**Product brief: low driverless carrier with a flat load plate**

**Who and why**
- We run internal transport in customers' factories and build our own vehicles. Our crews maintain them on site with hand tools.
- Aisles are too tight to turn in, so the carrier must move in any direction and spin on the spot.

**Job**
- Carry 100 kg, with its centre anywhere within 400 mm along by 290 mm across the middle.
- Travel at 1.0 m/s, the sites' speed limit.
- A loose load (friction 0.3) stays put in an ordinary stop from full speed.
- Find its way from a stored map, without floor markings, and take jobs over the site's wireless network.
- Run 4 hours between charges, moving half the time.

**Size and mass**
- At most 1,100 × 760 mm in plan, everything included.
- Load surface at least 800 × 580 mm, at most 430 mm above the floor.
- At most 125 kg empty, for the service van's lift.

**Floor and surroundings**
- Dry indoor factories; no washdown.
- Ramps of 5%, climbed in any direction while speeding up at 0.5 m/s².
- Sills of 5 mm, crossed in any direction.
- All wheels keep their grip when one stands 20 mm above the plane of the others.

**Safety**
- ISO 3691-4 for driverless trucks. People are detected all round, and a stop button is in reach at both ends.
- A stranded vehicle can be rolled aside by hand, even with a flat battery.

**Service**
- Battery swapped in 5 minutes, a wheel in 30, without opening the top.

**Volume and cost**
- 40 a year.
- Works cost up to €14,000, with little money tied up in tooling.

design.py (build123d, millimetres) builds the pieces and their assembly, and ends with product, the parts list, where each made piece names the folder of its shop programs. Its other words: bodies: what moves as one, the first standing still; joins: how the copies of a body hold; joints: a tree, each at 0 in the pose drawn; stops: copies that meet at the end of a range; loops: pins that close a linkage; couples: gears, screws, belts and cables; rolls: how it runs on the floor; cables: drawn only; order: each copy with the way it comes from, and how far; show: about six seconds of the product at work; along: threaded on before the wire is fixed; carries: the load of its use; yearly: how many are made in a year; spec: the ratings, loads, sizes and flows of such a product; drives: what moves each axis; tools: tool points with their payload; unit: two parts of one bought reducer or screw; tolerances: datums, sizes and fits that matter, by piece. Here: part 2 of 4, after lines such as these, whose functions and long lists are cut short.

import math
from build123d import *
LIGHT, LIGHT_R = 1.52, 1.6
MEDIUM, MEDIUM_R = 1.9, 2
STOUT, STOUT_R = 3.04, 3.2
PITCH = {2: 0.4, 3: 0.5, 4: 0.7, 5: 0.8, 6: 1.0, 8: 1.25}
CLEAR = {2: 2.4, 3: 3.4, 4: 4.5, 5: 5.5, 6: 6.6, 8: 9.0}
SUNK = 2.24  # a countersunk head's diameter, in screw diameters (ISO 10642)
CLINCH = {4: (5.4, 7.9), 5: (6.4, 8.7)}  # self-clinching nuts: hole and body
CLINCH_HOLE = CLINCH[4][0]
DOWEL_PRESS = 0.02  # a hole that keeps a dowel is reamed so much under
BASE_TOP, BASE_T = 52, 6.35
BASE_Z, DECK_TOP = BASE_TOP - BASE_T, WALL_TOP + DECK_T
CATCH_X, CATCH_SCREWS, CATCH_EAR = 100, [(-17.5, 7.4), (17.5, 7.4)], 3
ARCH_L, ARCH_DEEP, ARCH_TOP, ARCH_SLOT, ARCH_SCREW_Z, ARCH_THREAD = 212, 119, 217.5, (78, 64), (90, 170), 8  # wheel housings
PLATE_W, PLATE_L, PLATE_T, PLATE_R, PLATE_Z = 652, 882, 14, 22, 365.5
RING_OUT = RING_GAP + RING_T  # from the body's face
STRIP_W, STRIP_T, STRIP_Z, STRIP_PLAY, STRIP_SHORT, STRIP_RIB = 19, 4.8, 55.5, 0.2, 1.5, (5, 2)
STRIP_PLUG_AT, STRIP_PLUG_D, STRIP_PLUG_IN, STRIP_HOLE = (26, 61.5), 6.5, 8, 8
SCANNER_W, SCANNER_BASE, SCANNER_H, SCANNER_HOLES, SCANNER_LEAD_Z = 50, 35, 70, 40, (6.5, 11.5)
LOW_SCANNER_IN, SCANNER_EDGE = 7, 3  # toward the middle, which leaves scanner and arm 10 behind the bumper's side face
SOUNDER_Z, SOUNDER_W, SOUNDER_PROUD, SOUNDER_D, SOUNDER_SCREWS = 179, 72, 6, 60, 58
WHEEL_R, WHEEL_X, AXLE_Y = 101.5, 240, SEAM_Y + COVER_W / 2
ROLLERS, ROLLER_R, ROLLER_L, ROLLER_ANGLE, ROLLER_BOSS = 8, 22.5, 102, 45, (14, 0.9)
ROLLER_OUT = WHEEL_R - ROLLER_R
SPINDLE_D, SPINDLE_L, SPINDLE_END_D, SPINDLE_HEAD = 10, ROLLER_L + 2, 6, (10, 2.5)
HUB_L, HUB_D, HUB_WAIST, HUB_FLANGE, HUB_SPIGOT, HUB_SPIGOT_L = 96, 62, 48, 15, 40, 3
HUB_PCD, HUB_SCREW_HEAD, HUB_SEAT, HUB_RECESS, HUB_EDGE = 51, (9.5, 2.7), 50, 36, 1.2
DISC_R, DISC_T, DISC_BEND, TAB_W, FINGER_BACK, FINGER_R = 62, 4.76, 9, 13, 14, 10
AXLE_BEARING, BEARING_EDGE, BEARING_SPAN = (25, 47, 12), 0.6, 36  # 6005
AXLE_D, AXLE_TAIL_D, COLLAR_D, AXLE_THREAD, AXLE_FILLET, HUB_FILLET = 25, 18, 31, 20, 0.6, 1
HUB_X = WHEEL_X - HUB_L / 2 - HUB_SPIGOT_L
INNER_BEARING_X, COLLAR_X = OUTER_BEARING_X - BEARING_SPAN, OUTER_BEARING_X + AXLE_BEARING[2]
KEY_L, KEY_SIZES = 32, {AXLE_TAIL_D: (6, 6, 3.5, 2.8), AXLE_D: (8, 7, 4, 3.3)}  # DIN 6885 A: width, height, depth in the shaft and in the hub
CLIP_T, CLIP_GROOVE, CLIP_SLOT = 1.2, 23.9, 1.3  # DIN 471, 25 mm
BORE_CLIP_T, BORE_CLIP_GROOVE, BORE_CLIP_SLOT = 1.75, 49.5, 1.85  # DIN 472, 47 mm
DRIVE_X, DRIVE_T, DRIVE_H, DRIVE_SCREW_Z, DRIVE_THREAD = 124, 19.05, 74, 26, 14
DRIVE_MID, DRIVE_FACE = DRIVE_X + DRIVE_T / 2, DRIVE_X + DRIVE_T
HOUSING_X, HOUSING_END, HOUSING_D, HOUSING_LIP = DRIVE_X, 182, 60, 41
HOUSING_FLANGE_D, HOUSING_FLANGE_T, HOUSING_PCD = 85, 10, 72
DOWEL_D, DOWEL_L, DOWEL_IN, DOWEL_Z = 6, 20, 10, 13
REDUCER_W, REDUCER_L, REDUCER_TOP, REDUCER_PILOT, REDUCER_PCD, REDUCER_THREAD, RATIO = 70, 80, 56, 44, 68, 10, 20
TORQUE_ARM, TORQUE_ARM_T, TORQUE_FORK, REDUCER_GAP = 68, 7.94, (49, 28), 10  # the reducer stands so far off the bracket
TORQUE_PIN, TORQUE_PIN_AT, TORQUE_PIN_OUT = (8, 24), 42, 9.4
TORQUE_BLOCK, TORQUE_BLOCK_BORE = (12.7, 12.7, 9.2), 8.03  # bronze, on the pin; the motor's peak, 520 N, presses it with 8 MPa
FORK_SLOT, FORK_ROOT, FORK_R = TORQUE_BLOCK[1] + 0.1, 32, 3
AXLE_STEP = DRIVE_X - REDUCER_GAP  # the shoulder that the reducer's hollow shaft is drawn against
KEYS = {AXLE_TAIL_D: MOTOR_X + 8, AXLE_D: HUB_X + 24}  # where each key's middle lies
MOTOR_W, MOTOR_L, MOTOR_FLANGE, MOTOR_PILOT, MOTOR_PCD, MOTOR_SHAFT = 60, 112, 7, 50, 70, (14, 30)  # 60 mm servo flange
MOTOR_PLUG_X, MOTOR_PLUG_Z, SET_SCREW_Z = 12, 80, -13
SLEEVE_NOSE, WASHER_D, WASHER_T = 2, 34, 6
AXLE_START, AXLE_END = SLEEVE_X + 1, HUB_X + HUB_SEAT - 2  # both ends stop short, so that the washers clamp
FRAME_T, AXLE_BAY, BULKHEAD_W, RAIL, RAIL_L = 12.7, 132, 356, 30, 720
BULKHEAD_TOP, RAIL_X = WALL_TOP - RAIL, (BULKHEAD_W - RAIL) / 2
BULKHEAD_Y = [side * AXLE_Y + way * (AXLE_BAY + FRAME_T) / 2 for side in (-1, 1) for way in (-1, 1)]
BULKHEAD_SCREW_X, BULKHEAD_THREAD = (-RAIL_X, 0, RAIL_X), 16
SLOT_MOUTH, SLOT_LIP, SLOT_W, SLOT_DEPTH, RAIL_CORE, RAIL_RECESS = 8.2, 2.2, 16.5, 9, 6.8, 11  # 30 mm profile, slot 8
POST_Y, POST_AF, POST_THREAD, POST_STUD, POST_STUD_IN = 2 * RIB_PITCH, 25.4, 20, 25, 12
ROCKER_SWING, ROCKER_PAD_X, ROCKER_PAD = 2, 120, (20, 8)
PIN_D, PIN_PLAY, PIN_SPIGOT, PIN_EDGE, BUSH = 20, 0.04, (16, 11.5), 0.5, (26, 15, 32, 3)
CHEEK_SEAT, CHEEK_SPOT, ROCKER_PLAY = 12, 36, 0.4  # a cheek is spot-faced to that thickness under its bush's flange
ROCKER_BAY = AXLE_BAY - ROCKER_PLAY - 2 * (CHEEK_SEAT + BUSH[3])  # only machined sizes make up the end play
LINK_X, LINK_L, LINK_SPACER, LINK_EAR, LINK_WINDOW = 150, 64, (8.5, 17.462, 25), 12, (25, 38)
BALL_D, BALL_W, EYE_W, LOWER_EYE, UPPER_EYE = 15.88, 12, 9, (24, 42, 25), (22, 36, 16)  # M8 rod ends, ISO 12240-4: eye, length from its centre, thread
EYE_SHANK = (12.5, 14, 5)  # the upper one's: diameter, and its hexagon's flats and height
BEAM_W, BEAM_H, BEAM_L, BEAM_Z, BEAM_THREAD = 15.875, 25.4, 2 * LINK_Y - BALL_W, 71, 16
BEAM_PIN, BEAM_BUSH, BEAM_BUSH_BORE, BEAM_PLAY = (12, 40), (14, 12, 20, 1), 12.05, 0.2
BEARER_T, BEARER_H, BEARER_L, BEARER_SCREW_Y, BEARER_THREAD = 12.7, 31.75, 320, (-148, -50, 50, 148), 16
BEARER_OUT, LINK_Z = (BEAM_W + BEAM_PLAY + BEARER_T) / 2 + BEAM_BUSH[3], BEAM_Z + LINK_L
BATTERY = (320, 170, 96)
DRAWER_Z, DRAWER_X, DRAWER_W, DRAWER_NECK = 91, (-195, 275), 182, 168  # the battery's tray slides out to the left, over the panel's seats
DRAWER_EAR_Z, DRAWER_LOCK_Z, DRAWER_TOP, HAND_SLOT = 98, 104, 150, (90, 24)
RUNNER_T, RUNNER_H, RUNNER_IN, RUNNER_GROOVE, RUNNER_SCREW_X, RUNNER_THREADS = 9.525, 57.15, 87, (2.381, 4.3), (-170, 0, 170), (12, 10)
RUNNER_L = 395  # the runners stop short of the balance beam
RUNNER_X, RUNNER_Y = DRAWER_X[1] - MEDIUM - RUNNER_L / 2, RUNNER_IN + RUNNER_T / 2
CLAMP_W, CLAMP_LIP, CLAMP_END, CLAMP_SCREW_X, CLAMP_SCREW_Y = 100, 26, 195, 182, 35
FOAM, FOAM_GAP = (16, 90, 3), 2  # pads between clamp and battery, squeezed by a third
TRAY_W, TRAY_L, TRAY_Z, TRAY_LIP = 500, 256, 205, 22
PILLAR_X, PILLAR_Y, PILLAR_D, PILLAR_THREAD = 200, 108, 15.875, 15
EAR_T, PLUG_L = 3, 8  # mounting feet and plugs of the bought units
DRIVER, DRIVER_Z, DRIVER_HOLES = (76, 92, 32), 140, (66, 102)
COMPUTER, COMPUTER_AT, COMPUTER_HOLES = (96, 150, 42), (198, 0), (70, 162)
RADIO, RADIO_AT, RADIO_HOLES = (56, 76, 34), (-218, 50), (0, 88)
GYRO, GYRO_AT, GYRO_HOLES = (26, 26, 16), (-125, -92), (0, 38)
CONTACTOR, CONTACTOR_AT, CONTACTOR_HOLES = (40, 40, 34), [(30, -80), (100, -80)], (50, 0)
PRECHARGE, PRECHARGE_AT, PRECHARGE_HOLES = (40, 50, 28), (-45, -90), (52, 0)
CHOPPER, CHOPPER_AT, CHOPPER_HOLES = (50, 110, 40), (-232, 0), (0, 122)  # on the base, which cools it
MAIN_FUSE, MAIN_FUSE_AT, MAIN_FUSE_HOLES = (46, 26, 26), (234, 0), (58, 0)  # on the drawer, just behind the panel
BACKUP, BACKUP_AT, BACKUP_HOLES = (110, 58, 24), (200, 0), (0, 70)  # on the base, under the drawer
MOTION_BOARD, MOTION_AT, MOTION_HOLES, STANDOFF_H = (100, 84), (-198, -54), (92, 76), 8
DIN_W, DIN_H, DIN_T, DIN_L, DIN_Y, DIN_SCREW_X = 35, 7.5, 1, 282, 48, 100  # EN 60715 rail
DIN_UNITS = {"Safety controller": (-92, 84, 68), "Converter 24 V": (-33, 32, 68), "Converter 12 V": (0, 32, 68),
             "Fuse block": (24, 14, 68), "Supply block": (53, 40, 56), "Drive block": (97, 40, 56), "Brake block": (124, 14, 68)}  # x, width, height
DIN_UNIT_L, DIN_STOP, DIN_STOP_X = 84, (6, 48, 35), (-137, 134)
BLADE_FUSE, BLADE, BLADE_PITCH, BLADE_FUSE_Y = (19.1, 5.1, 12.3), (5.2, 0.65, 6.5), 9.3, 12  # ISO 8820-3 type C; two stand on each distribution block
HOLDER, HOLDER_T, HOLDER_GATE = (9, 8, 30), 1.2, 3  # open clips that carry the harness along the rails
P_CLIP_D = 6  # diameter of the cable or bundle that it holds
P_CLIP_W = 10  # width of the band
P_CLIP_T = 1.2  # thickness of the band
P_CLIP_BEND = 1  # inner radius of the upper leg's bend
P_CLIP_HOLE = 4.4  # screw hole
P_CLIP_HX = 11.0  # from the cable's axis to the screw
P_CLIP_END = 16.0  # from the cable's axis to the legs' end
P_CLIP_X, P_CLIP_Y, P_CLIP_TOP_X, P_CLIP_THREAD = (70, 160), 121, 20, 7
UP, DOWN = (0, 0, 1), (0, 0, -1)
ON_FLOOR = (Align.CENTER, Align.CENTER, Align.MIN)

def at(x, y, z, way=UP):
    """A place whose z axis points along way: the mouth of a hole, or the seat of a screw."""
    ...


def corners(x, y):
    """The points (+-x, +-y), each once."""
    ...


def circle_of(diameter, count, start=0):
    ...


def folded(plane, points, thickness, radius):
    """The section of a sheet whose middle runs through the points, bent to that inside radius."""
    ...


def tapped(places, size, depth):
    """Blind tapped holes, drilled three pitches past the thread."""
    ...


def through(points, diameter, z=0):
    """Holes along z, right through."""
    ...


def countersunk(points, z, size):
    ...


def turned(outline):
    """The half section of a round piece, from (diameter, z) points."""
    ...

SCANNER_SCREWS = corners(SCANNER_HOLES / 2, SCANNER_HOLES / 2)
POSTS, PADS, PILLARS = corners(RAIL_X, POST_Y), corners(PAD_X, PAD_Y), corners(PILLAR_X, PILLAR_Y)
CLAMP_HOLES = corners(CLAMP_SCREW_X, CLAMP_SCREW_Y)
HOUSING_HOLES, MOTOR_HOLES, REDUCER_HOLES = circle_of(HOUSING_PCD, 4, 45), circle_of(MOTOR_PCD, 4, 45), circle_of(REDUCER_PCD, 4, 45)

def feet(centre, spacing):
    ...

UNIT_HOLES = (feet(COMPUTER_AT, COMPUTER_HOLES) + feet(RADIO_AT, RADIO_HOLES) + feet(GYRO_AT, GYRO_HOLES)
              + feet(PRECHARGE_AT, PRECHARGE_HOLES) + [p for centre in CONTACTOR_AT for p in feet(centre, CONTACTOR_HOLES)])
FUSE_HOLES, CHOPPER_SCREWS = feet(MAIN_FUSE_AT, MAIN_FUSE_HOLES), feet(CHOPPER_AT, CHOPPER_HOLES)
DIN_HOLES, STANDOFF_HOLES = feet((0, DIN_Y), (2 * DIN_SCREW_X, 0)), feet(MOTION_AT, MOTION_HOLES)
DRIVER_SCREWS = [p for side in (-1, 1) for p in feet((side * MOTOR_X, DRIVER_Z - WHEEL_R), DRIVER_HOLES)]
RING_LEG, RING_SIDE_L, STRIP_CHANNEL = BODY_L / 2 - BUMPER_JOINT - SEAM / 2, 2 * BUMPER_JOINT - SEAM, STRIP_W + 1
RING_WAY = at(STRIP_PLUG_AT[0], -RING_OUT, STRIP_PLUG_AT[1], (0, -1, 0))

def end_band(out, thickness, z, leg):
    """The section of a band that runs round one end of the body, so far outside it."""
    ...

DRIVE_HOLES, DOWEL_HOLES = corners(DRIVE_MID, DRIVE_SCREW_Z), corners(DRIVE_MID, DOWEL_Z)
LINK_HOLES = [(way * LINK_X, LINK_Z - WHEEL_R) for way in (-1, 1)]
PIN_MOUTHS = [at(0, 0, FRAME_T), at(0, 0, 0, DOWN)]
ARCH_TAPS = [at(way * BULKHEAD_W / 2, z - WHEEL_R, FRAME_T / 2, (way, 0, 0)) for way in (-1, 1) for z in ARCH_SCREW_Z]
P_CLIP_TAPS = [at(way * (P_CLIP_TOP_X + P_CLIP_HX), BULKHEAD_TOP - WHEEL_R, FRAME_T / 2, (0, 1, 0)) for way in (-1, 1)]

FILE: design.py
BULKHEAD_TAPS = ([at(x, BASE_TOP - WHEEL_R, FRAME_T / 2, (0, -1, 0)) for x in BULKHEAD_SCREW_X]
                 + [at(way * RAIL_X, BULKHEAD_TOP - WHEEL_R, FRAME_T / 2, (0, 1, 0)) for way in (-1, 1)])


def bulkhead(windows):
    """A cross wall about the axle's height. It takes one end of a rocker's pin. windows: x, height, width, depth."""
    with BuildPart() as wall:
        with BuildSketch():
            with Locations((0, (BASE_TOP + BULKHEAD_TOP) / 2 - WHEEL_R)):
                Rectangle(BULKHEAD_W, BULKHEAD_TOP - BASE_TOP)
            for x, z, width, depth in windows:
                with Locations((x, z - WHEEL_R)):
                    RectangleRounded(width, depth, 12, mode=Mode.SUBTRACT)
        extrude(amount=FRAME_T)
        with Locations(*PIN_MOUTHS):
            CounterSinkHole(PIN_SPIGOT[0] / 2, PIN_SPIGOT[0] / 2 + PIN_EDGE, counter_sink_angle=90)
        tapped(BULKHEAD_TAPS, 6, BULKHEAD_THREAD)
        tapped(ARCH_TAPS, 4, ARCH_THREAD)
        tapped(P_CLIP_TAPS, 4, P_CLIP_THREAD)
    return wall.part


def make_inner_bulkhead():
    """Solid behind the two drivers, which it cools. A link's spacer swings in the small window."""
    with BuildPart() as wall:
        add(bulkhead([(0, 229, 270, 46), (0, 165, 78, 56), (-LINK_X, LINK_Z, *LINK_WINDOW)]))
        through(DRIVER_SCREWS, 4)
    return wall.part


def make_end_bulkhead():
    """A key reaches the motors' coupling screws through its large window."""
    return bulkhead([(0, 195, 286, 114), (-72, 98, 72, 48), (72, 98, 72, 48)])


def rail_section():
    mouth, lip, floor = SLOT_MOUTH / 2, RAIL / 2 - SLOT_LIP, RAIL / 2 - SLOT_DEPTH
    slot = [(RAIL / 2, mouth), (lip, mouth), (lip, SLOT_W / 2), (lip - 2.6, SLOT_W / 2), (floor, mouth)]
    with BuildSketch() as section:
        RectangleRounded(RAIL, RAIL, 2)
        with PolarLocations(0, 4):
            Polygon(*slot, *[(x, -y) for x, y in reversed(slot)], align=None, mode=Mode.SUBTRACT)
        fillet(section.vertices().filter_by(lambda v: min(abs(v.X), abs(v.Y)) < SLOT_W / 2 + 0.1), 0.5)
        Circle(RAIL_CORE / 2, mode=Mode.SUBTRACT)
    return section.sketch


def make_rail():
    with BuildPart() as rail:
        extrude(Plane.XZ * rail_section(), amount=RAIL_L / 2, both=True)
        with Locations(*[(0, y, RAIL / 2) for y in BULKHEAD_Y]):
            CounterBoreHole(CLEAR[6] / 2, RAIL_RECESS / 2, SLOT_DEPTH)
    return rail.part


POST_H, POST_FOOT_THREAD = PLATE_Z - DECK_TOP, POST_STUD_IN + 2


def make_load_post():
    """A steel stud in its foot draws a slot nut up and clamps the deck to the rail."""
    with BuildPart() as post:
        with BuildSketch():
            RegularPolygon(POST_AF / 2, 6, major_radius=False)
        extrude(amount=POST_H)
        tapped([at(0, 0, 0, DOWN)], 8, POST_FOOT_THREAD)
        tapped([at(0, 0, POST_H)], 8, POST_THREAD)
    return post.part


def bracket_edges(height):
    return [at(way * ROCKER_BAY / 2, z, DRIVE_T / 2, (way, 0, 0)) for way in (-1, 1) for z in (-height, height)]


def make_drive_bracket():
    """Takes the bearing housing's spigot from outside, and has a pin for the reducer's torque arm inside. Two dowels in each edge clock it."""
    with BuildPart() as bracket:
        Box(ROCKER_BAY, DRIVE_H, DRIVE_T, align=ON_FLOOR)
        with Locations((0, 0, DRIVE_T)):
            CounterSinkHole(HOUSING_D / 2, HOUSING_D / 2 + LEAD, counter_sink_angle=90)
        through(HOUSING_HOLES, 6)
        through([(TORQUE_PIN_AT, 0)], TORQUE_PIN[0] - DOWEL_PRESS)
        tapped(bracket_edges(DRIVE_SCREW_Z), 6, DRIVE_THREAD)
        with Locations(*bracket_edges(DOWEL_Z)):
            Hole((DOWEL_D - DOWEL_PRESS) / 2, DOWEL_IN + 2.5)
            Hole(DOWEL_D / 2 - 0.1, DOWEL_IN + 3)
    return bracket.part


def torque_arm_blank(slot, root):
    """The arm with a fork of that width, open from root outward."""
    with BuildPart() as arm:
        with BuildSketch():
            RectangleRounded(TORQUE_ARM, TORQUE_ARM, 6)
            RectangleRounded(*TORQUE_FORK, 2, align=(Align.MIN, Align.CENTER))
            with Locations((root, 0)):
                RectangleRounded(TORQUE_FORK[0], slot, FORK_R, align=(Align.MIN, Align.CENTER), mode=Mode.SUBTRACT)
        extrude(amount=TORQUE_ARM_T)
        through([(0, 0)], REDUCER_PILOT + 0.3)
        countersunk(REDUCER_HOLES, TORQUE_ARM_T, 5)
    return arm.part


def make_torque_arm():
    """The reducer rides on the axle. This fork on its flange keeps it from turning and leaves it free to follow the axle's run-out and end play."""
    return torque_arm_blank(FORK_SLOT, FORK_ROOT)


def make_torque_block():
    """Its milled flanks slide in the fork. It is shut in between the reducer and the bracket."""
    with BuildPart() as block:
        Box(*TORQUE_BLOCK, align=ON_FLOOR)
        through([(0, 0)], TORQUE_BLOCK_BORE)
    return block.part


def make_rocker_cheek():
    """z = 0 lies against the brackets. It has a thread for a link at each end, so that one cheek fits all four places."""
    with BuildPart() as cheek:
        with BuildSketch():
            with Locations((0, -DRIVE_H / 2)):
                RectangleRounded(2 * (LINK_X + LINK_EAR), DRIVE_H / 2 + LINK_Z - WHEEL_R + LINK_EAR, LINK_EAR, align=(Align.CENTER, Align.MIN))
            with Locations(*corners(70, 0)):
                SlotOverall(74, 34, mode=Mode.SUBTRACT)
        extrude(amount=FRAME_T)
        with Locations((0, 0, FRAME_T)):
            CounterBoreHole(BUSH[0] / 2, CHEEK_SPOT / 2, FRAME_T - CHEEK_SEAT)
        through(DOWEL_HOLES, DOWEL_D)
        through(LINK_HOLES, 8)
        countersunk(DRIVE_HOLES, FRAME_T, 6)
    return cheek.part


CENTRE_HOLE = 9


def end_threads(*ends):
    """M8 in a shaft's ends, each with a 60 degree cone for the tailstock."""
    tapped(ends, 8, AXLE_THREAD)
    with Locations(*ends):
        Cone(0, CENTRE_HOLE / 2, CENTRE_HOLE * math.cos(math.radians(30)), align=(Align.CENTER, Align.CENTER, Align.MAX), mode=Mode.SUBTRACT)


PIN_END, PIN_BODY_D, PIN_SPIGOT_D = AXLE_BAY / 2 + PIN_SPIGOT[1], PIN_D - PIN_PLAY, PIN_SPIGOT[0] - 0.02
PIN_OUTLINE = [(PIN_SPIGOT_D - 2 * PIN_EDGE, PIN_END), (PIN_SPIGOT_D, PIN_END - PIN_EDGE), (PIN_SPIGOT_D, AXLE_BAY / 2),
               (PIN_BODY_D - 0.6, AXLE_BAY / 2), (PIN_BODY_D, AXLE_BAY / 2 - 1)]


def make_rocker_pin():
    """A screw and washer at each end draw a bulkhead onto its shoulder, so the pin alone sets the width of the rocker's bay."""
    with BuildPart() as pin:
        revolve(turned(both_ends([(0, PIN_END), *PIN_OUTLINE])), Axis.Z)
        end_threads(at(0, 0, PIN_END), at(0, 0, -PIN_END, DOWN))
    return pin.part


BEAM_TAPS, BEAM_BORE = [at(0, way * BEAM_L / 2, 0, (0, way, 0)) for way in (-1, 1)], at(BEAM_W / 2, 0, 0, (1, 0, 0))


def make_balance_beam():
    """It lies along the robot, under the battery, with a link on each end."""
    with BuildPart() as beam:
        Box(BEAM_W, BEAM_L, BEAM_H)
        with Locations(BEAM_BORE):
            Hole((BEAM_PIN[0] - DOWEL_PRESS) / 2)
        tapped(BEAM_TAPS, 8, BEAM_THREAD)
    return beam.part


BEARER_TAPS, BEARER_BORE = [at(0, y, 0, DOWN) for y in BEARER_SCREW_Y], at(BEARER_T / 2, 0, BEAM_Z - BASE_TOP, (1, 0, 0))


def make_beam_bearer():
    """One on each side of the beam leads the load on its pin along the base to the bulkheads."""
    with BuildPart() as bearer:
        Box(BEARER_T, BEARER_L, BEARER_H, align=ON_FLOOR)
        with Locations(BEARER_BORE):
            CounterSinkHole(BEAM_BUSH[0] / 2, BEAM_BUSH[0] / 2 + PIN_EDGE, counter_sink_angle=90)
        tapped(BEARER_TAPS, 6, BEARER_THREAD)
    return bearer.part


def make_link_spacer():
    """It holds a link's upper ball off the cheek, through the bulkhead."""
    bore, diameter, length = LINK_SPACER
    with BuildPart() as spacer:
        Cylinder(diameter / 2, length, align=ON_FLOOR)
        through([(0, 0)], bore)
    return spacer.part


# ---------------------------------------------------------------- axle and its bearings; z is measured from the robot's middle

SPIGOT_PLAY, LEAD = 0.04, 0.8
HOUSING_OUTSIDE = [(HOUSING_D - SPIGOT_PLAY - 2 * LEAD, HOUSING_X), (HOUSING_D - SPIGOT_PLAY, HOUSING_X + LEAD), (HOUSING_D - SPIGOT_PLAY, DRIVE_FACE),
                   (HOUSING_FLANGE_D, DRIVE_FACE), (HOUSING_FLANGE_D, DRIVE_FACE + HOUSING_FLANGE_T), (HOUSING_D, DRIVE_FACE + HOUSING_FLANGE_T),
                   (HOUSING_D, HOUSING_END - LEAD), (HOUSING_D - 2 * LEAD, HOUSING_END)]
HOUSING_INSIDE = [(AXLE_BEARING[1] + 2 * LEAD, HOUSING_END), (AXLE_BEARING[1], HOUSING_END - LEAD), (AXLE_BEARING[1], INNER_BEARING_X),
                  (HOUSING_LIP, INNER_BEARING_X), (HOUSING_LIP, HOUSING_X)]


def groove(floor, top, start, width):
    revolve(turned([(floor, start), (top, start), (top, start + width), (floor, start + width)]), Axis.Z, mode=Mode.SUBTRACT)


def make_bearing_housing():
    with BuildPart() as housing:
        revolve(turned(HOUSING_OUTSIDE + HOUSING_INSIDE), Axis.Z)
        groove(BORE_CLIP_GROOVE, AXLE_BEARING[1] - 1, COLLAR_X, BORE_CLIP_SLOT)
        through(HOUSING_HOLES, CLEAR[6], DRIVE_FACE)
    return housing.part


AXLE_SEAT_D, AXLE_HUB_D, AXLE_SLIP_D = AXLE_D + 0.01, AXLE_D - 0.02, AXLE_TAIL_D - 0.02  # k6 under the bearings, g6 in hub and reducer
AXLE_INNER = [(AXLE_SLIP_D - 2 * LEAD, AXLE_START), (AXLE_SLIP_D, AXLE_START + LEAD), (AXLE_SLIP_D, AXLE_STEP), (AXLE_SEAT_D - 0.4, AXLE_STEP),
              (AXLE_SEAT_D, AXLE_STEP + LEAD), (AXLE_SEAT_D, COLLAR_X), (COLLAR_D, COLLAR_X)]
AXLE_OUTER = [(COLLAR_D, HUB_X), (AXLE_HUB_D, HUB_X), (AXLE_HUB_D, AXLE_END - LEAD), (AXLE_HUB_D - 2 * LEAD, AXLE_END)]
AXLE_FILLETS = {(AXLE_SLIP_D, AXLE_STEP): AXLE_FILLET, (AXLE_SEAT_D, COLLAR_X): AXLE_FILLET, (AXLE_HUB_D, HUB_X): HUB_FILLET}
KEY_SEATS = {d: Plane((d / 2 - KEY_SIZES[d][2], 0, middle), x_dir=UP, z_dir=(1, 0, 0)) for d, middle in KEYS.items()}


def make_axle():
    """Its two bearings locate it. The wheel's hub and the reducer's hollow shaft are keyed to it, and an end screw draws each against its shoulder."""
    with BuildPart() as axle:
        with BuildSketch(Plane.XZ) as section:
            Polygon(*[(d / 2, z) for d, z in [(0, AXLE_START), *AXLE_INNER, *AXLE_OUTER, (0, AXLE_END)]], align=None)
            for (d, z), radius in AXLE_FILLETS.items():
                fillet(section.vertices().sort_by_distance((d / 2, z))[0], radius)
        revolve(axis=Axis.Z)
        groove(CLIP_GROOVE, COLLAR_D, INNER_BEARING_X - CLIP_SLOT, CLIP_SLOT)
        for d, seat in KEY_SEATS.items():
            with BuildSketch(seat):
                SlotOverall(KEY_L, KEY_SIZES[d][0])
            extrude(amount=KEY_SIZES[d][1], mode=Mode.SUBTRACT)
        end_threads(at(0, 0, AXLE_END), at(0, 0, AXLE_START, DOWN))
    return axle.part


SPACER_BORE, SPACER_L = AXLE_D + 0.5, BEARING_SPAN - AXLE_BEARING[2]
SPACER_D = 31.75


def make_bearing_spacer():
    with BuildPart() as spacer:
        Cylinder(SPACER_D / 2, SPACER_L, align=ON_FLOOR)
        through([(0, 0)], SPACER_BORE)
    return spacer.part


WASHER_OUTLINE = [(WASHER_D - 1, WASHER_T), (WASHER_D, WASHER_T - 0.5), (WASHER_D, 0)]


def make_axle_washer():
    """It spans a bore, and draws a hub, a reducer's hollow shaft or a bulkhead onto its shoulder."""
    with BuildPart() as washer:
        revolve(turned([(0, WASHER_T), *WASHER_OUTLINE, (0, 0)]), Axis.Z)
        through([(0, 0)], CLEAR[8])
    return washer.part


# ---------------------------------------------------------------- bought: mecanum wheel; z is its axle

HUB_END = HUB_L / 2 + HUB_SPIGOT_L
HUB_NOSE = [(HUB_SPIGOT - 1, HUB_END), (HUB_SPIGOT, HUB_END - 0.5), (HUB_SPIGOT, HUB_L / 2), (HUB_D, HUB_L / 2)]
HUB_INNER_BORE = [(AXLE_D + 2 * HUB_EDGE, -HUB_END), (AXLE_D, HUB_EDGE - HUB_END), (AXLE_D, HUB_SEAT - HUB_END)]


def keyway(bore, length):
    """Right through a hub, along z."""
    width, _, _, rise = KEY_SIZES[bore]
    Box(bore / 2 + rise, width, 2 * length, align=(Align.MIN, Align.CENTER, Align.CENTER), mode=Mode.SUBTRACT)


def make_hub():
    with BuildPart() as hub:
        revolve(turned([*[(d, -z) for d, z in HUB_NOSE], *reversed(HUB_NOSE), (HUB_RECESS, HUB_END), (HUB_RECESS, HUB_SEAT - HUB_END), *reversed(HUB_INNER_BORE)]), Axis.Z)
        groove(HUB_WAIST, HUB_D, HUB_FLANGE - HUB_L / 2, HUB_L - 2 * HUB_FLANGE)
        keyway(AXLE_D, HUB_L)
    return hub.part


def roller_place(hand):
    """The roller on the wheel's +x side, with z along its spindle."""
    return Pos(ROLLER_OUT) * Rot(-hand * ROLLER_ANGLE, 0, 0)


def tab_eye(hand):
    """Where that roller's spindle meets the wheel plate's tab."""
    return Pos(0, 0, -HUB_L / 2) * roller_place(hand) * Pos(0, 0, SPINDLE_L / 2)


def make_wheel_plate_right_hand():
    """A disc with eight fingers, whose tabs are bent square to the rollers. z = 0 is the face on the hub."""
    slope, half = math.radians(ROLLER_ANGLE), DISC_T / 2
    eye = (SPINDLE_L / 2 + half) * math.sin(slope), (SPINDLE_L / 2 + half) * math.cos(slope) - HUB_L / 2
    knee = eye[0] - (half - eye[1]) / math.tan(slope)
    root = knee - (DISC_BEND + half) * math.tan(slope / 2)
    inner, outer = ROLLER_OUT - TAB_W / 2, ROLLER_OUT + TAB_W / 2
    with BuildPart() as plate:
        with BuildSketch():
            Circle(DISC_R)
            with PolarLocations(0, ROLLERS):
                Polygon((0, root), (0, -FINGER_BACK), (outer - TAB_W / 2, -FINGER_BACK), (outer, 0), (outer, root), align=None)
                with Locations((inner - FINGER_R, root)):  # relief beside the bend
                    Circle(FINGER_R, mode=Mode.SUBTRACT)
        extrude(amount=DISC_T)
        with BuildPart(mode=Mode.PRIVATE) as tab:
            extrude(folded(Plane.YZ.offset(ROLLER_OUT), [(root - 5, half), (knee, half), eye], DISC_T, DISC_BEND), amount=TAB_W / 2, both=True)
            with Locations(tab_eye(1)):
                Cylinder(TAB_W / 2, DISC_T, align=ON_FLOOR)
                Hole(SPINDLE_END_D / 2, 2 * DISC_T)
        with PolarLocations(0, ROLLERS):
            add(tab.part)
        with Locations(*[(x, y, DISC_T) for x, y in circle_of(HUB_PCD, ROLLERS)]):  # heads of the screws into the hub
            Cone(HUB_SCREW_HEAD[0] / 2, HUB_SCREW_HEAD[0] / 3, HUB_SCREW_HEAD[1], align=ON_FLOOR)
        through([(0, 0)], HUB_SPIGOT)
    return plate.part


def make_wheel_plate_left_hand():
    with BuildPart() as plate:
        add(mirror(make_wheel_plate_right_hand(), Plane.XZ, mode=Mode.PRIVATE))
    return plate.part


def both_ends(half):
    return [*half, *[(d, -z) for d, z in reversed(half)]]


def tread_end_radius():
    """The rollers take over from each other half a pitch from their middles, where they still touch the wheel's circle."""
    angle = math.pi / ROLLERS
    return (WHEEL_R * math.cos(angle) - ROLLER_OUT) * math.hypot(1, math.cos(math.radians(ROLLER_ANGLE)) * math.tan(angle))


def make_roller_tread():
    """Polyurethane on a core with two sealed bearings, which stay undrawn."""
    end, half = tread_end_radius(), ROLLER_L / 2
    inside = [(ROLLER_BOSS[0], half), (ROLLER_BOSS[0], half + ROLLER_BOSS[1]), (SPINDLE_D + 0.1, half + ROLLER_BOSS[1])]
    with BuildPart() as tread:
        with BuildSketch(Plane.XZ):
            with BuildLine():
                ThreePointArc((end, half), (ROLLER_R, 0), (end, -half))
                Polyline((end, half), *[(d / 2, z) for d, z in both_ends(inside)], (end, -half))
            make_face()
        revolve(axis=Axis.Z)
    return tread.part


def make_roller_spindle():
    shoulder, (head, high) = SPINDLE_L / 2, SPINDLE_HEAD
    seat = shoulder + DISC_T
    with BuildPart() as spindle:
        revolve(turned(both_ends([(0, seat + high), (head / 2, seat + high), (head, seat), (SPINDLE_END_D, seat), (SPINDLE_END_D, shoulder), (SPINDLE_D, shoulder)])), Axis.Z)
    return spindle.part


# ---------------------------------------------------------------- battery holder and electronics tray


DRAWER_LOCKS = [at(DRAWER_X[1], way * RUNNER_Y, DRAWER_LOCK_Z - DRAWER_Z, (1, 0, 0)) for way in (-1, 1)]


def make_battery_tray():
    """A drawer. Its edges run in the runners' grooves; its front is a handle, with an ear screwed to each runner."""
    (back, front), half, top, ear = DRAWER_X, MEDIUM / 2, DRAWER_TOP - DRAWER_Z, DRAWER_EAR_Z - DRAWER_Z
    with BuildPart() as tray:
        extrude(folded(Plane.XZ, [(0, half), (front - half, half), (front - half, top)], MEDIUM, MEDIUM_R), amount=DRAWER_NECK / 2, both=True)
        with BuildSketch():
            with Locations((back, 0)):
                RectangleRounded(front - back - 10, DRAWER_W, 3, align=(Align.MIN, Align.CENTER))
        extrude(amount=MEDIUM)
        with BuildSketch(Plane.YZ.offset(front - MEDIUM)):
            with Locations((0, (top + ear) / 2)):
                RectangleRounded(2 * (RUNNER_IN + RUNNER_T + 2), top - ear, 3)
        extrude(amount=MEDIUM)
        with BuildSketch(Plane.YZ.offset(front - MEDIUM)):
            with Locations((0, top - HAND_SLOT[1])):
                SlotOverall(*HAND_SLOT)
        extrude(amount=MEDIUM, mode=Mode.SUBTRACT)
        with Locations(*DRAWER_LOCKS):
            Hole(CLEAR[4] / 2, MEDIUM)
        through(CLAMP_HOLES, CLINCH[5][0])
        through(FUSE_HOLES, CLINCH_HOLE)
    return tray.part


RUNNER_FEET = [at(x, 0, 0, DOWN) for x in RUNNER_SCREW_X]
RUNNER_ENDS = [at(way * RUNNER_L / 2, 0, DRAWER_LOCK_Z - BASE_TOP, (way, 0, 0)) for way in (-1, 1)]


def make_battery_runner():
    """Its groove faces +y. Turned round, it fits the other side."""
    with BuildPart() as runner:
        Box(RUNNER_L, RUNNER_T, RUNNER_H, align=ON_FLOOR)
        with Locations((0, RUNNER_T / 2, DRAWER_Z - BASE_TOP)):
            Box(RUNNER_L, 2 * RUNNER_GROOVE[1], RUNNER_GROOVE[0], align=ON_FLOOR, mode=Mode.SUBTRACT)
        tapped(RUNNER_FEET, 5, RUNNER_THREADS[0])
        tapped(RUNNER_ENDS, 4, RUNNER_THREADS[1])
    return runner.part


def make_battery_clamp():
    half = LIGHT / 2
    web, top = BATTERY[0] / 2 + FOAM_GAP + half, BATTERY[2] + FOAM_GAP + half
    with BuildPart() as clamp:
        extrude(folded(Plane.XZ, [(CLAMP_END, half), (web, half), (web, top), (web - CLAMP_LIP, top)], LIGHT, LIGHT_R), amount=CLAMP_W / 2, both=True)
        through([(CLAMP_SCREW_X, way * CLAMP_SCREW_Y) for way in (-1, 1)], CLEAR[5])
    return clamp.part


def make_electronics_tray():
    side, half = (TRAY_L - STOUT) / 2, STOUT / 2
    with BuildPart() as tray:
        extrude(folded(Plane.YZ, [(-side, STOUT - TRAY_LIP), (-side, half), (side, half), (side, STOUT - TRAY_LIP)], STOUT, STOUT_R + 0.8), amount=TRAY_W / 2, both=True)
        through(PILLARS, CLEAR[5])
        through(UNIT_HOLES + DIN_HOLES, CLINCH_HOLE)
        through(STANDOFF_HOLES, 3)
    return tray.part


PILLAR_H, PILLAR_EDGE = TRAY_Z - BASE_TOP, 0.5


def make_tray_pillar():
    with BuildPart() as pillar:
        Cylinder(PILLAR_D / 2, PILLAR_H, align=ON_FLOOR)
        chamfer(pillar.edges().filter_by(GeomType.CIRCLE), PILLAR_EDGE)
        tapped([at(0, 0, 0, DOWN), at(0, 0, PILLAR_H)], 5, PILLAR_THREAD)
    return pillar.part


# ---------------------------------------------------------------- bought: fasteners and machine elements


def screw(size, length, head, socket, depth):
    """head: (diameter, z) from the shank up to the top."""
    point = min(0.12 * size, 0.6)
    with BuildPart() as part:
        revolve(turned([(0, -length), (size - 2 * point, -length), (size, point - length), *head, (0, head[-1][1])]), Axis.Z)
        with BuildSketch(Plane.XY.offset(head[-1][1])):
            RegularPolygon(socket / 2, 6, major_radius=False)
        extrude(amount=-depth, mode=Mode.SUBTRACT)
    return part.part


def make_cap_screw(size, length):
    """ISO 4762."""
    head, socket = {3: (5.5, 2.5), 4: (7, 3), 5: (8.5, 4), 6: (10, 5), 8: (13, 6)}[size]
    return screw(size, length, [(size, 0), (head, 0), (head, 0.9 * size), (0.9 * head, size)], socket, 0.55 * size)


def make_button_screw(size, length):
    """ISO 7380."""
    head, socket = {3: (5.7, 2), 4: (7.6, 2.5), 5: (9.5, 3), 6: (10.5, 4)}[size]
    high = 0.55 * size
    return screw(size, length, [(size, 0), (head, 0), (head, 0.15 * high), (0.9 * head, 0.4 * high), (0.5 * head, high)], socket, 0.6 * high)


def make_sunk_screw(size, length):
    """ISO 10642."""
    socket, high = {3: 2, 4: 2.5, 5: 3, 6: 4, 8: 5}[size], (SUNK - 1) * size / 2
    return screw(size, length, [(size, -high), (SUNK * size, 0)], socket, 0.7 * high)


def make_set_screw():
    """ISO 4026 M4 x 5."""
    return screw(4, 5, [(4, 0)], 2, 1.95)


def pan_screw(size, shank, head, high):
    """With a cross recess. shank: (diameter, z) from the point up."""
    with BuildPart() as part:
        revolve(turned([*shank, (size, 0), (head, 0), (head, 0.57 * high), (0.65 * head, high), (0, high)]), Axis.Z)
        with Locations((0, 0, high)):
            with PolarLocations(0, 2, angular_range=180):
                Box(0.55 * head, 0.2 * size, 1.15 * high, mode=Mode.SUBTRACT)
    return part.part


def make_tapping_screw(size, length):
    """ISO 7049."""
    return pan_screw(size, [(0, -length), (0.2 * size, -length), (size, 0.8 * size - length)], 1.9 * size, 0.83 * size)


def make_lens_screw():
    """ISO 7045 M2 x 4."""
    return pan_screw(2, [(0, -4), (1.5, -4), (2, -3.75)], 4, 1.6)


def make_round(outline):
    with BuildPart() as part:
        revolve(turned(outline), Axis.Z)
    return part.part


def make_washer(bore, diameter, thickness):
    return make_round([(bore, 0), (diameter, 0), (diameter, thickness), (bore, thickness)])


def make_clinch_nut(size):
    hole, body = CLINCH[size]
    return make_round([(size, -0.9), (hole, -0.9), (hole, 0), (body, 0), (body, 2), (size, 2)])


def make_clinch_stud():
    return make_round([(0, 0), (4, 0), (4, 15.5), (3.1, 16), (0, 16)])

def make_rod(size, length):
    return make_round([(0, 0), (size, 0), (size, 0.6 - length), (size - 1.2, -length), (0, -length)])


def make_nut(size, flats, height):
    with BuildPart() as nut:
        with BuildSketch():
            RegularPolygon(flats / 2, 6, major_radius=False)
            Circle(size / 2, mode=Mode.SUBTRACT)
        extrude(amount=height)
    return nut.part


def make_lock_nut():
    """ISO 10511 M4."""
    with BuildPart() as nut:
        add(make_nut(4, 7, 3.2))
        revolve(turned([(4, 3.2), (6.6, 3.2), (5.6, 5), (4, 5)]), Axis.Z)
    return nut.part


def make_standoff():
    with BuildPart() as standoff:
        add(make_nut(3, 5.5, STANDOFF_H))
        with Locations((0, 0, -6)):
            Cylinder(1.5, 8, align=ON_FLOOR)
    return standoff.part


def make_slot_nut():
    with BuildPart() as nut:
        with BuildSketch(Plane.XZ):
            side = [(7.8, 0), (7.8, -2.4), (4.2, -6)]
            Polygon(*side, *[(-x, z) for x, z in reversed(side)], align=None)
        extrude(amount=10, both=True)
        through([(0, 0)], 8)
    return nut.part


def make_dowel(d, length):
    return make_round([(0, 0), (0.8 * d, 0), (d, 0.1 * d), (d, length - 0.1 * d), (0.8 * d, length), (0, length)])


def make_key(shaft):
    width, height, _, _ = KEY_SIZES[shaft]
    with BuildPart() as key:
        with BuildSketch():
            SlotOverall(KEY_L, width)
        extrude(amount=height)
    return key.part


def make_inner_ring(bore, outside, width):
    """Its edges clear the axle's fillet."""
    rim, mouth = bore + 0.32 * (outside - bore), bore + 2 * BEARING_EDGE
    return make_round([(bore, BEARING_EDGE), (mouth, 0), (rim, 0), (rim, width), (mouth, width), (bore, width - BEARING_EDGE)])


def make_outer_ring(bore, outside, width):
    """With its seals, which lie back from the faces."""
    seal, rim = bore + 0.32 * (outside - bore) + 0.2, bore + 0.65 * (outside - bore)
    return make_round([(seal, 0.3), (rim, 0.3), (rim, 0), (outside, 0), (outside, width), (rim, width), (rim, width - 0.3), (seal, width - 0.3)])


def make_shaft_circlip():
    inner, lug, gap = CLIP_GROOVE / 2, 4.4, 4.2
    with BuildPart() as ring:
        with BuildSketch():
            with Locations((0, 0.6)):
                Circle(inner + 2.4)
            with Locations((0, -inner)):
                Rectangle(gap + 2 * lug, 2 * lug)
            Circle(inner + lug, mode=Mode.INTERSECT)
            Circle(inner, mode=Mode.SUBTRACT)
            Rectangle(gap, 2 * inner, align=(Align.CENTER, Align.MAX), mode=Mode.SUBTRACT)
            with Locations((-4.3, -13.5), (4.3, -13.5)):
                Circle(1, mode=Mode.SUBTRACT)
        extrude(amount=CLIP_T)
    return ring.part


def make_bore_circlip():
    outer, lug, gap = BORE_CLIP_GROOVE / 2, 6.4, 7.3
    with BuildPart() as ring:
        with BuildSketch():
            Circle(outer)
            with Locations((0, -0.8)):
                Circle(outer - 3.6, mode=Mode.SUBTRACT)
            with Locations((0, -outer)):
                Rectangle(gap + 10, 2 * lug + 1)
            Circle(outer, mode=Mode.INTERSECT)
            Rectangle(gap, 2 * outer, align=(Align.CENTER, Align.MAX), mode=Mode.SUBTRACT)
            with Locations((-6.2, -20.7), (6.2, -20.7)):
                Circle(1.25, mode=Mode.SUBTRACT)
        extrude(amount=BORE_CLIP_T)
    return ring.part


def make_bush(bore, size, length, flange, thick):
    outside = size + 0.04  # r7
    return make_round([(bore, thick - length), (outside - 1.2, thick - length), (outside, thick - length + 0.6), (outside, 0), (flange, 0), (flange, thick), (bore, thick)])


def rod_eye(diameter):
    """The eye of a rod end, with its bore along y."""
    with BuildPart() as eye:
        Cylinder(diameter / 2, EYE_W, rotation=(90, 0, 0))
        fillet(eye.edges().filter_by(GeomType.CIRCLE), 0.15 * EYE_W)
    return eye.part


def rod_race(diameter):
    """The seat of its ball, in a race that lies a little below the faces."""
    with Locations(*[at(0, way * EYE_W / 2, 0, (0, way, 0)) for way in (-1, 1)]):
        Cylinder(0.35 * BALL_D + 0.15 * diameter, 0.1 * EYE_W, mode=Mode.SUBTRACT)
    Sphere(BALL_D / 2 + 0.03, mode=Mode.SUBTRACT)


def make_lower_rod_end():
    """Its stud points to -z."""
    eye, length, threaded = LOWER_EYE
    neck = -(BALL_D + eye) / 4
    with BuildPart() as body:
        add(rod_eye(eye))
        revolve(turned([(0, neck), (9.3, neck), (9, -eye / 2 - PITCH[8]), (8, threaded - length), (8, PITCH[8] - length), (6.25, -length), (0, -length)]), Axis.Z)
        rod_race(eye)
    return body.part


def make_upper_rod_end():
    """Its tapped shank points to -z, and ends in a hexagon."""
    (eye, length, threaded), (shank, flats, high) = UPPER_EYE, EYE_SHANK
    with BuildPart() as body:
        add(rod_eye(eye))
        with Locations((0, 0, -length)):
            Cylinder(shank / 2, length - (BALL_D + eye) / 4, align=ON_FLOOR)
        with BuildSketch(Plane.XY.offset(-length)):
            RegularPolygon(flats / 2, 6, major_radius=False)
        extrude(amount=high)
        with Locations(at(0, 0, -length, DOWN)):
            Hole(4, threaded)
        rod_race(eye)
    return body.part


def make_rod_end_ball():
    with BuildPart() as ball:
        Sphere(BALL_D / 2)
        Box(BALL_D + 1, BALL_W, BALL_D + 1, mode=Mode.INTERSECT)
        Cylinder(4, BALL_W, rotation=(90, 0, 0), mode=Mode.SUBTRACT)
    return ball.part


def make_rocker_pad():
    return make_round([(0, 0), (ROCKER_PAD[0], 0), (0.84 * ROCKER_PAD[0], -ROCKER_PAD[1]), (0, -ROCKER_PAD[1])])


# ---------------------------------------------------------------- bought: drive units

SLEEVE_D, CROWN_D, INPUT_D, MOTOR_KEY = 30, 56, 25, (5, 9)
SET_SCREW = at(0, -MOTOR_SHAFT[0] / 2 - 5, SET_SCREW_Z, (0, -1, 0))


def make_reducer_case():
    """About the middle of its hollow output, which lies along x."""
    with BuildPart() as case:
        with BuildSketch(Plane.YZ):
            RectangleRounded(REDUCER_L, REDUCER_L, 12)
        extrude(amount=REDUCER_W / 2, both=True)
        with BuildSketch():
            RectangleRounded(MOTOR_W + 2, MOTOR_W + 2, 4)
        extrude(amount=REDUCER_TOP)
        with Locations(at(REDUCER_W / 2, 0, 0, (1, 0, 0))):
            Cylinder(REDUCER_PILOT / 2, 3, align=ON_FLOOR)
            Hole(SLEEVE_D / 2 + 0.05)
        Cylinder(CROWN_D / 2 + 2, 44, rotation=(0, 90, 0), mode=Mode.SUBTRACT)
        with Locations((0, 0, REDUCER_TOP)):
            CounterBoreHole(INPUT_D / 2 + 0.05, MOTOR_PILOT / 2, 4, REDUCER_TOP)
        with Locations(at(0, 0, REDUCER_TOP + SET_SCREW_Z, (0, 1, 0))):  # for the key of the coupling's set screw
            Hole(3)
        tapped([at(REDUCER_W / 2, y, z, (1, 0, 0)) for y, z in REDUCER_HOLES], 5, REDUCER_THREAD)
        tapped([at(x, y, REDUCER_TOP) for x, y in MOTOR_HOLES], 5, 11)
    return case.part


def make_reducer_output():
    """The hollow shaft with its crown wheel, along z. Its nose stands out of the case, for the end washer."""
    with BuildPart() as sleeve:
        with Locations((0, 0, -SLEEVE_NOSE / 2)):
            Cylinder(SLEEVE_D / 2, REDUCER_W + SLEEVE_NOSE)
        with Locations((0, 0, INPUT_D / 2 + 0.3)):
            Cylinder(CROWN_D / 2, 8, align=ON_FLOOR)
        with Locations((0, 0, REDUCER_W / 2)):
            CounterSinkHole(AXLE_TAIL_D / 2, AXLE_TAIL_D / 2 + LEAD, counter_sink_angle=90)
        keyway(AXLE_TAIL_D, REDUCER_W)
    return sleeve.part


def keyed_shaft(mode):
    """The motor's shaft end with its key, below the flange."""
    with Locations((0, 0, -MOTOR_SHAFT[1])):
        Cylinder(MOTOR_SHAFT[0] / 2, MOTOR_SHAFT[1], align=ON_FLOOR, mode=mode)
        Box(MOTOR_KEY[1], MOTOR_KEY[0], MOTOR_SHAFT[1] - 4, align=(Align.MIN, Align.CENTER, Align.MIN), mode=mode)


def make_reducer_input():
    """The coupling hub with its pinion, from the motor's flange down."""
    tip = SLEEVE_D / 2 + 0.5 - REDUCER_TOP
    with BuildPart() as hub:
        revolve(turned([(0, tip), (INPUT_D - 8, tip), (INPUT_D, tip + 7), (INPUT_D, -5), (0, -5)]), Axis.Z)
        keyed_shaft(Mode.SUBTRACT)
        with Locations(SET_SCREW):
            Hole(2, INPUT_D / 2 - 2)
    return hub.part


ROTOR_D, ROTOR_L = 30, 50


def make_motor_case():
    """Flange, stator, brake and encoder cap, with the power and encoder plugs toward +y."""
    with BuildPart() as case:
        with BuildSketch():
            RectangleRounded(MOTOR_W, MOTOR_W, 3)
        extrude(amount=MOTOR_FLANGE)
        with BuildSketch(Plane.XY.offset(MOTOR_FLANGE)):
            Rectangle(MOTOR_W, MOTOR_W)
            with Locations(*corners(MOTOR_W / 2, MOTOR_W / 2)):
                RectangleRounded(23, 23, 6, mode=Mode.SUBTRACT)
        extrude(amount=MOTOR_L - MOTOR_FLANGE - 18)
        Cylinder(MOTOR_W / 2 - 3, MOTOR_L, align=ON_FLOOR)
        fillet(case.edges().group_by(Axis.Z)[-1], 3)
        with Locations((0, 0, -3)):
            Cylinder(MOTOR_PILOT / 2 - 0.02, 3, align=ON_FLOOR)
        plugs(MOTOR_PLUGS, 13)
        through(MOTOR_HOLES, CLEAR[5])
        revolve(turned([(0, -3), (MOTOR_SHAFT[0] + 0.1, -3), (MOTOR_SHAFT[0] + 0.1, 9.5), (ROTOR_D + 1, 9.5), (ROTOR_D + 1, ROTOR_L + 0.5),
                        (MOTOR_SHAFT[0] + 0.1, ROTOR_L + 0.5), (MOTOR_SHAFT[0] + 0.1, MOTOR_L - 10), (0, MOTOR_L - 10)]), Axis.Z, mode=Mode.SUBTRACT)
    return case.part


def make_motor_rotor():
    with BuildPart() as rotor:
        keyed_shaft(Mode.ADD)
        Cylinder(MOTOR_SHAFT[0] / 2, MOTOR_L - 11, align=ON_FLOOR)
        with Locations((0, 0, 10)):
            Cylinder(ROTOR_D / 2, ROTOR_L - 10, align=ON_FLOOR)
    return rotor.part


# ---------------------------------------------------------------- bought: electrics; each plug's z axis is the way its cable leaves


def plugs(places, width=10):
    """Keyed plugs in their sockets."""
    with Locations(*places):
        Box(width, width, PLUG_L, align=ON_FLOOR)
        with Locations((width / 2, 0, 0)):
            Box(2, 3, PLUG_L - 2, align=ON_FLOOR)


def din_plugs(xs, heights):
    return [at(x, way * DIN_UNIT_L / 2, z, (0, way, 0)) for way in (-1, 1) for z in heights for x in xs]


POWER_ROWS, SIGNAL_ROWS = (22, 46), (24, 56)
MOTOR_PLUGS = [at(way * MOTOR_PLUG_X, MOTOR_W / 2, MOTOR_PLUG_Z, (0, 1, 0)) for way in (-1, 1)]
DRIVER_PLUGS = [at(x, DRIVER[1] / 2, z, (0, 1, 0)) for x, z in (
    (MOTOR_PLUG_X, 12), (-MOTOR_PLUG_X, 12), (7, 26), (-21, 26), (21, 26), (-7, 26), (-23, 12), (23, 12))]  # motor, encoder, supply, CAN twice, safety, brake release twice
COMPUTER_PLUGS = [at(x, -COMPUTER[1] / 2, 24, (0, -1, 0)) for x in (-21, -7, 7, 21)]  # supply, network, motion board, battery data
RADIO_PLUGS = [at(RADIO[0] / 2, y, z, (1, 0, 0)) for z in (10, 26) for y in (-26, 0, 26)]
GYRO_PLUGS = [at(0, 0, GYRO[2])]
CONTACTOR_PLUGS = [at(x, y, CONTACTOR[2]) for x, y in ((-11, -9), (11, -9), (0, 11))]  # two poles, coil
PRECHARGE_PLUGS = [at(x, y, PRECHARGE[2]) for x, y in ((-10, -12), (10, -12), (0, 12))]  # supply, drives, coil
CHOPPER_PLUGS = [at(0, y, CHOPPER[2]) for y in (40, 20)]  # bus, thermal contact
BACKUP_PLUGS = [at(BACKUP[0] / 2, 0, 14.5, (1, 0, 0))]
MAIN_FUSE_PLUGS = [at(0, way * MAIN_FUSE[1] / 2, 18, (0, way, 0)) for way in (-1, 1)]
BATTERY_PLUGS = [at(BATTERY[0] / 2, y, z, (1, 0, 0)) for y, z in ((-68, 70), (68, 80), (68, 56), (-68, 40))]  # plus, minus, charge, data
DIN_PLUGS = {"Safety controller": din_plugs((-35, -21, -7, 7, 21, 35), SIGNAL_ROWS),
             **dict.fromkeys(("Converter 24 V", "Converter 12 V", "Fuse block", "Brake block"), din_plugs((0,), SIGNAL_ROWS)),
             **dict.fromkeys(("Supply block", "Drive block"), din_plugs((-10, 10), POWER_ROWS))}
SOUNDER_DEEP = 30
SOUNDER_PLUGS = [at(0, 0, -SOUNDER_DEEP, DOWN)]
MAIN_SWITCH_PLUGS = [at(way * 30, 0, -26, (way, 0, 0)) for way in (-1, 1)]


def cased(size, spacing, sockets, fins=0):
    """A boxed unit on a foot with screw holes."""
    with BuildPart() as unit:
        Box(*size, align=ON_FLOOR)
        fillet(unit.edges().filter_by(Axis.Z), 3)
        with BuildSketch():
            RectangleRounded(max(size[0], spacing[0] + 10), max(size[1], spacing[1] + 10), 3)
        extrude(amount=EAR_T)
        through(feet((0, 0), spacing), CLEAR[4])
        if fins:
            with Locations((0, 0, size[2])):
                with GridLocations(size[0] / (fins + 1), 0, fins, 1):
                    Box(4, size[1] - 16, 10, mode=Mode.SUBTRACT)
        plugs(sockets)
    return unit.part


def make_driver():
    return cased(DRIVER, DRIVER_HOLES, DRIVER_PLUGS, 8)


def make_computer():
    return cased(COMPUTER, COMPUTER_HOLES, COMPUTER_PLUGS, 11)


def make_radio():
    return cased(RADIO, RADIO_HOLES, RADIO_PLUGS)


def make_gyro():
    return cased(GYRO, GYRO_HOLES, GYRO_PLUGS)


def make_contactor():
    return cased(CONTACTOR, CONTACTOR_HOLES, CONTACTOR_PLUGS)


def make_precharge_unit():
    return cased(PRECHARGE, PRECHARGE_HOLES, PRECHARGE_PLUGS)


def make_brake_chopper():
    return cased(CHOPPER, CHOPPER_HOLES, CHOPPER_PLUGS)


def make_backup_battery():
    return cased(BACKUP, BACKUP_HOLES, BACKUP_PLUGS)


def make_main_fuse():
    return cased(MAIN_FUSE, MAIN_FUSE_HOLES, MAIN_FUSE_PLUGS)


def make_battery():
    with BuildPart() as battery:
        Box(*BATTERY, align=ON_FLOOR)
        fillet(battery.edges(), 5)
        plugs(BATTERY_PLUGS, 16)
    return battery.part


def make_foam_pad():
    """From its glued back at z = 0."""
    with BuildPart() as pad:
        Box(*FOAM, align=ON_FLOOR)
    return pad.part


def make_din_rail():
    half, web = DIN_T / 2, 13
    with BuildPart() as rail:
        extrude(folded(Plane.YZ, [(-DIN_W / 2, DIN_H - half), (-web, DIN_H - half), (-web, half), (web, half), (web, DIN_H - half), (DIN_W / 2, DIN_H - half)], DIN_T, 0.8),
                amount=DIN_L / 2, both=True)
        through(corners(DIN_SCREW_X, 0), CLEAR[4])
    return rail.part


def din_module(width, length, height, step, sockets=()):
    """A module whose foot hooks under both edges of the rail."""
    hook = [(DIN_W / 2, DIN_H), (DIN_W / 2, DIN_H - DIN_T), (DIN_W / 2 - 0.8, DIN_H - DIN_T), (DIN_W / 2 + 0.5, 3)]
    side = [*hook, (length / 2, 3), (length / 2, height - 4), (length / 2 - step, height - 4), (length / 2 - step, height)]
    with BuildPart() as unit:
        with BuildSketch(Plane.YZ):
            Polygon(*side, *[(-y, z) for y, z in reversed(side)], align=None)
        extrude(amount=width / 2, both=True)
        if sockets:
            plugs(sockets, 8)
    return unit.part


def make_din_unit(name):
    _, width, height = DIN_UNITS[name]
    return din_module(width, DIN_UNIT_L, height, 12, DIN_PLUGS[name])


def blades(mode):
    """The two blades of a fuse that stands on z = 0."""
    with GridLocations(BLADE_PITCH, 0, 2, 1):
        Box(*BLADE, align=(Align.CENTER, Align.CENTER, Align.MAX), mode=mode)


def fuse_seats(name):
    return [Pos(0, way * BLADE_FUSE_Y, DIN_UNITS[name][2]) for way in (-1, 1)]


def make_distribution_block(name):
    """With spring sockets for two blade fuses."""
    with BuildPart() as block:
        add(make_din_unit(name))
        with Locations(*fuse_seats(name)):
            blades(Mode.SUBTRACT)
    return block.part


def make_blade_fuse():
    with BuildPart() as fuse:
        Box(*BLADE_FUSE, align=ON_FLOOR)
        chamfer(fuse.edges().group_by(Axis.Z)[-1], 0.8)
        blades(Mode.ADD)
    return fuse.part


def make_din_stop():
    return din_module(*DIN_STOP, 8)


def make_p_clip_band():
    r, b = P_CLIP_D / 2 + P_CLIP_T / 2, P_CLIP_BEND + P_CLIP_T / 2  # to the middle of the band: the loop, the upper leg's bend
    zl, zu = r + P_CLIP_T / 2, 1.5 * P_CLIP_T + 0.2
    fall = math.asin((zl - zu - b) / (r + b))
    xb = (r + b) * math.cos(fall)
    deg = math.degrees(fall)
    with BuildPart() as band:
        with BuildLine(Plane.XZ) as path:
            Line((P_CLIP_END, P_CLIP_T / 2), (0, P_CLIP_T / 2))
            CenterArc((0, zl), r, -90, -270 - deg)
            CenterArc((xb, zu + b), b, 180 - deg, 90 + deg)
            Line((xb, zu), (P_CLIP_END, zu))
        with BuildSketch(Plane(origin=(P_CLIP_END, 0, P_CLIP_T / 2), x_dir=(0, 1, 0), z_dir=(-1, 0, 0))):
            Rectangle(P_CLIP_W, P_CLIP_T)
        sweep(path=path.line)
        with Locations((P_CLIP_HX, 0)):
            Cylinder(P_CLIP_HOLE / 2, 10, mode=Mode.SUBTRACT)
        fillet(band.edges().filter_by(Axis.Z).group_by(Axis.X)[-1], 0.4 * P_CLIP_W)  # the legs' rounded ends
    return band.part


def make_cable_holder():
    """A clip on the rail's face at x = 0, whose two barbed legs spring into the slot toward +x. Cables snap in sideways through its gate."""
    depth, width, height = HOLDER
    mouth = SLOT_MOUTH / 2
    leg = [(0, mouth), (SLOT_LIP, mouth), (SLOT_LIP, mouth + 0.6), (SLOT_LIP + 3, mouth - 0.6), (SLOT_LIP + 3, mouth - HOLDER_T), (0, mouth - HOLDER_T)]
    with BuildPart() as holder:
        with BuildSketch(Plane.XZ):
            with Locations((-depth / 2, 0)):
                RectangleRounded(depth, height, 2)
                RectangleRounded(depth - 2 * HOLDER_T, height - 2 * HOLDER_T, 2 - HOLDER_T, mode=Mode.SUBTRACT)
            with Locations((-depth, 0)):
                Rectangle(depth, HOLDER_GATE, mode=Mode.SUBTRACT)
            Polygon(*reversed(leg), align=None)
            Polygon(*[(x, -z) for x, z in leg], align=None)
        extrude(amount=width / 2, both=True)
    return holder.part


def strip_plug():
    with Locations(RING_WAY * Rot(180, 0, 0)):
        Cylinder(STRIP_PLUG_D / 2, RING_OUT + STRIP_PLUG_IN, align=ON_FLOOR)


def make_end_contact_strip():
    with BuildPart() as strip:
        extrude(end_band(RING_OUT, STRIP_T, STRIP_Z, RING_LEG - STRIP_SHORT), amount=STRIP_W / 2, both=True)
        strip_plug()
    return strip.part


def make_side_contact_strip():
    with BuildPart() as strip:
        with Locations((0, -RING_OUT - STRIP_T / 2, STRIP_Z)):
            Box(RING_SIDE_L - 2 * STRIP_SHORT, STRIP_T, STRIP_W)
        strip_plug()
    return strip.part


def make_catch():
    """A magnetic catch, hanging under z = 0 with its poles on y = 0."""
    with BuildPart() as catch:
        with Locations((0, CATCH_SCREWS[0][1], 0)):
            Box(46, 13.2, CATCH_EAR, align=(Align.CENTER, Align.CENTER, Align.MAX))
            Box(24, 13.2, 13, align=(Align.CENTER, Align.CENTER, Align.MAX))
        with Locations((0, 1, -2.75), (0, 1, -10.25)):
            Box(20, 2, 1.5)
        with BuildSketch():
            with Locations(*CATCH_SCREWS):
                SlotOverall(6, 3.5, rotation=90)
        extrude(amount=-CATCH_EAR, mode=Mode.SUBTRACT)
    return catch.part


def make_scanner():
    """It looks toward -y; its leads leave at the back, with 100 to spare so that it can be drawn out and unplugged."""
    with BuildPart() as scanner:
        Box(SCANNER_W, SCANNER_W, SCANNER_BASE, align=ON_FLOOR)
        chamfer(scanner.edges().filter_by(Axis.Z), SCANNER_EDGE)
        chamfer(scanner.edges().group_by(Axis.Z)[-1], 1)
        revolve(turned([(0, SCANNER_BASE), (42, SCANNER_BASE), (39, SCANNER_H - 6), (40.5, SCANNER_H - 6), (40.5, SCANNER_H - 1.5), (37.5, SCANNER_H), (0, SCANNER_H)]), Axis.Z)
        with BuildSketch(Plane.XZ.offset(SCANNER_W / 2)):  # face panel with four indicator lamps
            with Locations((0, SCANNER_BASE / 2)):
                RectangleRounded(38, 27, 2)
            with Locations((0, 20)):
                with GridLocations(6.5, 0, 4, 1):
                    Circle(1.2, mode=Mode.SUBTRACT)
        extrude(amount=-0.5, mode=Mode.SUBTRACT)
        tapped([at(x, y, 0, DOWN) for x, y in SCANNER_SCREWS], 3, 7)
    return scanner.part


def make_sounder():
    with BuildPart() as sounder:
        with BuildSketch():
            RectangleRounded(SOUNDER_W, SOUNDER_W, 7)
        extrude(amount=SOUNDER_PROUD)
        fillet(sounder.edges().group_by(Axis.Z)[-1], 2)
        Cylinder(SOUNDER_D / 2, SOUNDER_DEEP, align=(Align.CENTER, Align.CENTER, Align.MAX))
        with Locations((0, 0, SOUNDER_PROUD + 1.5)):  # a dished rim, and a dished ring round the centre boss
            Torus(28, 4, mode=Mode.SUBTRACT)
            Torus(12, 4.5, mode=Mode.SUBTRACT)
        with BuildSketch(Plane.XY.offset(SOUNDER_PROUD)):  # slots between four spokes
            Circle(23)
            Circle(18, mode=Mode.SUBTRACT)
            for angle in (-45, 45):
                Rectangle(SOUNDER_W, 2.5, rotation=angle, mode=Mode.SUBTRACT)
        extrude(amount=-4.5, mode=Mode.SUBTRACT)
        with Locations(*[at(x, y, 0, DOWN) for x, y in feet((0, 0), (SOUNDER_SCREWS, SOUNDER_SCREWS))]):
            Hole(1.5, SOUNDER_PROUD - 0.7)
        plugs(SOUNDER_PLUGS)
    return sounder.part


BARREL_D, BARREL_L, STOP_RISE, STOP_TRAVEL, STOP_DEEP, STOP_BLOCK = 22, 13, 37, 5, 47, 10


def make_stop_body():
    return make_round([(0, -BARREL_L), (BARREL_D, -BARREL_L), (BARREL_D, 0), (29.5, 0), (29.5, 10), (27.5, 11), (18.3, 11), (18.3, 5), (0, 5)])
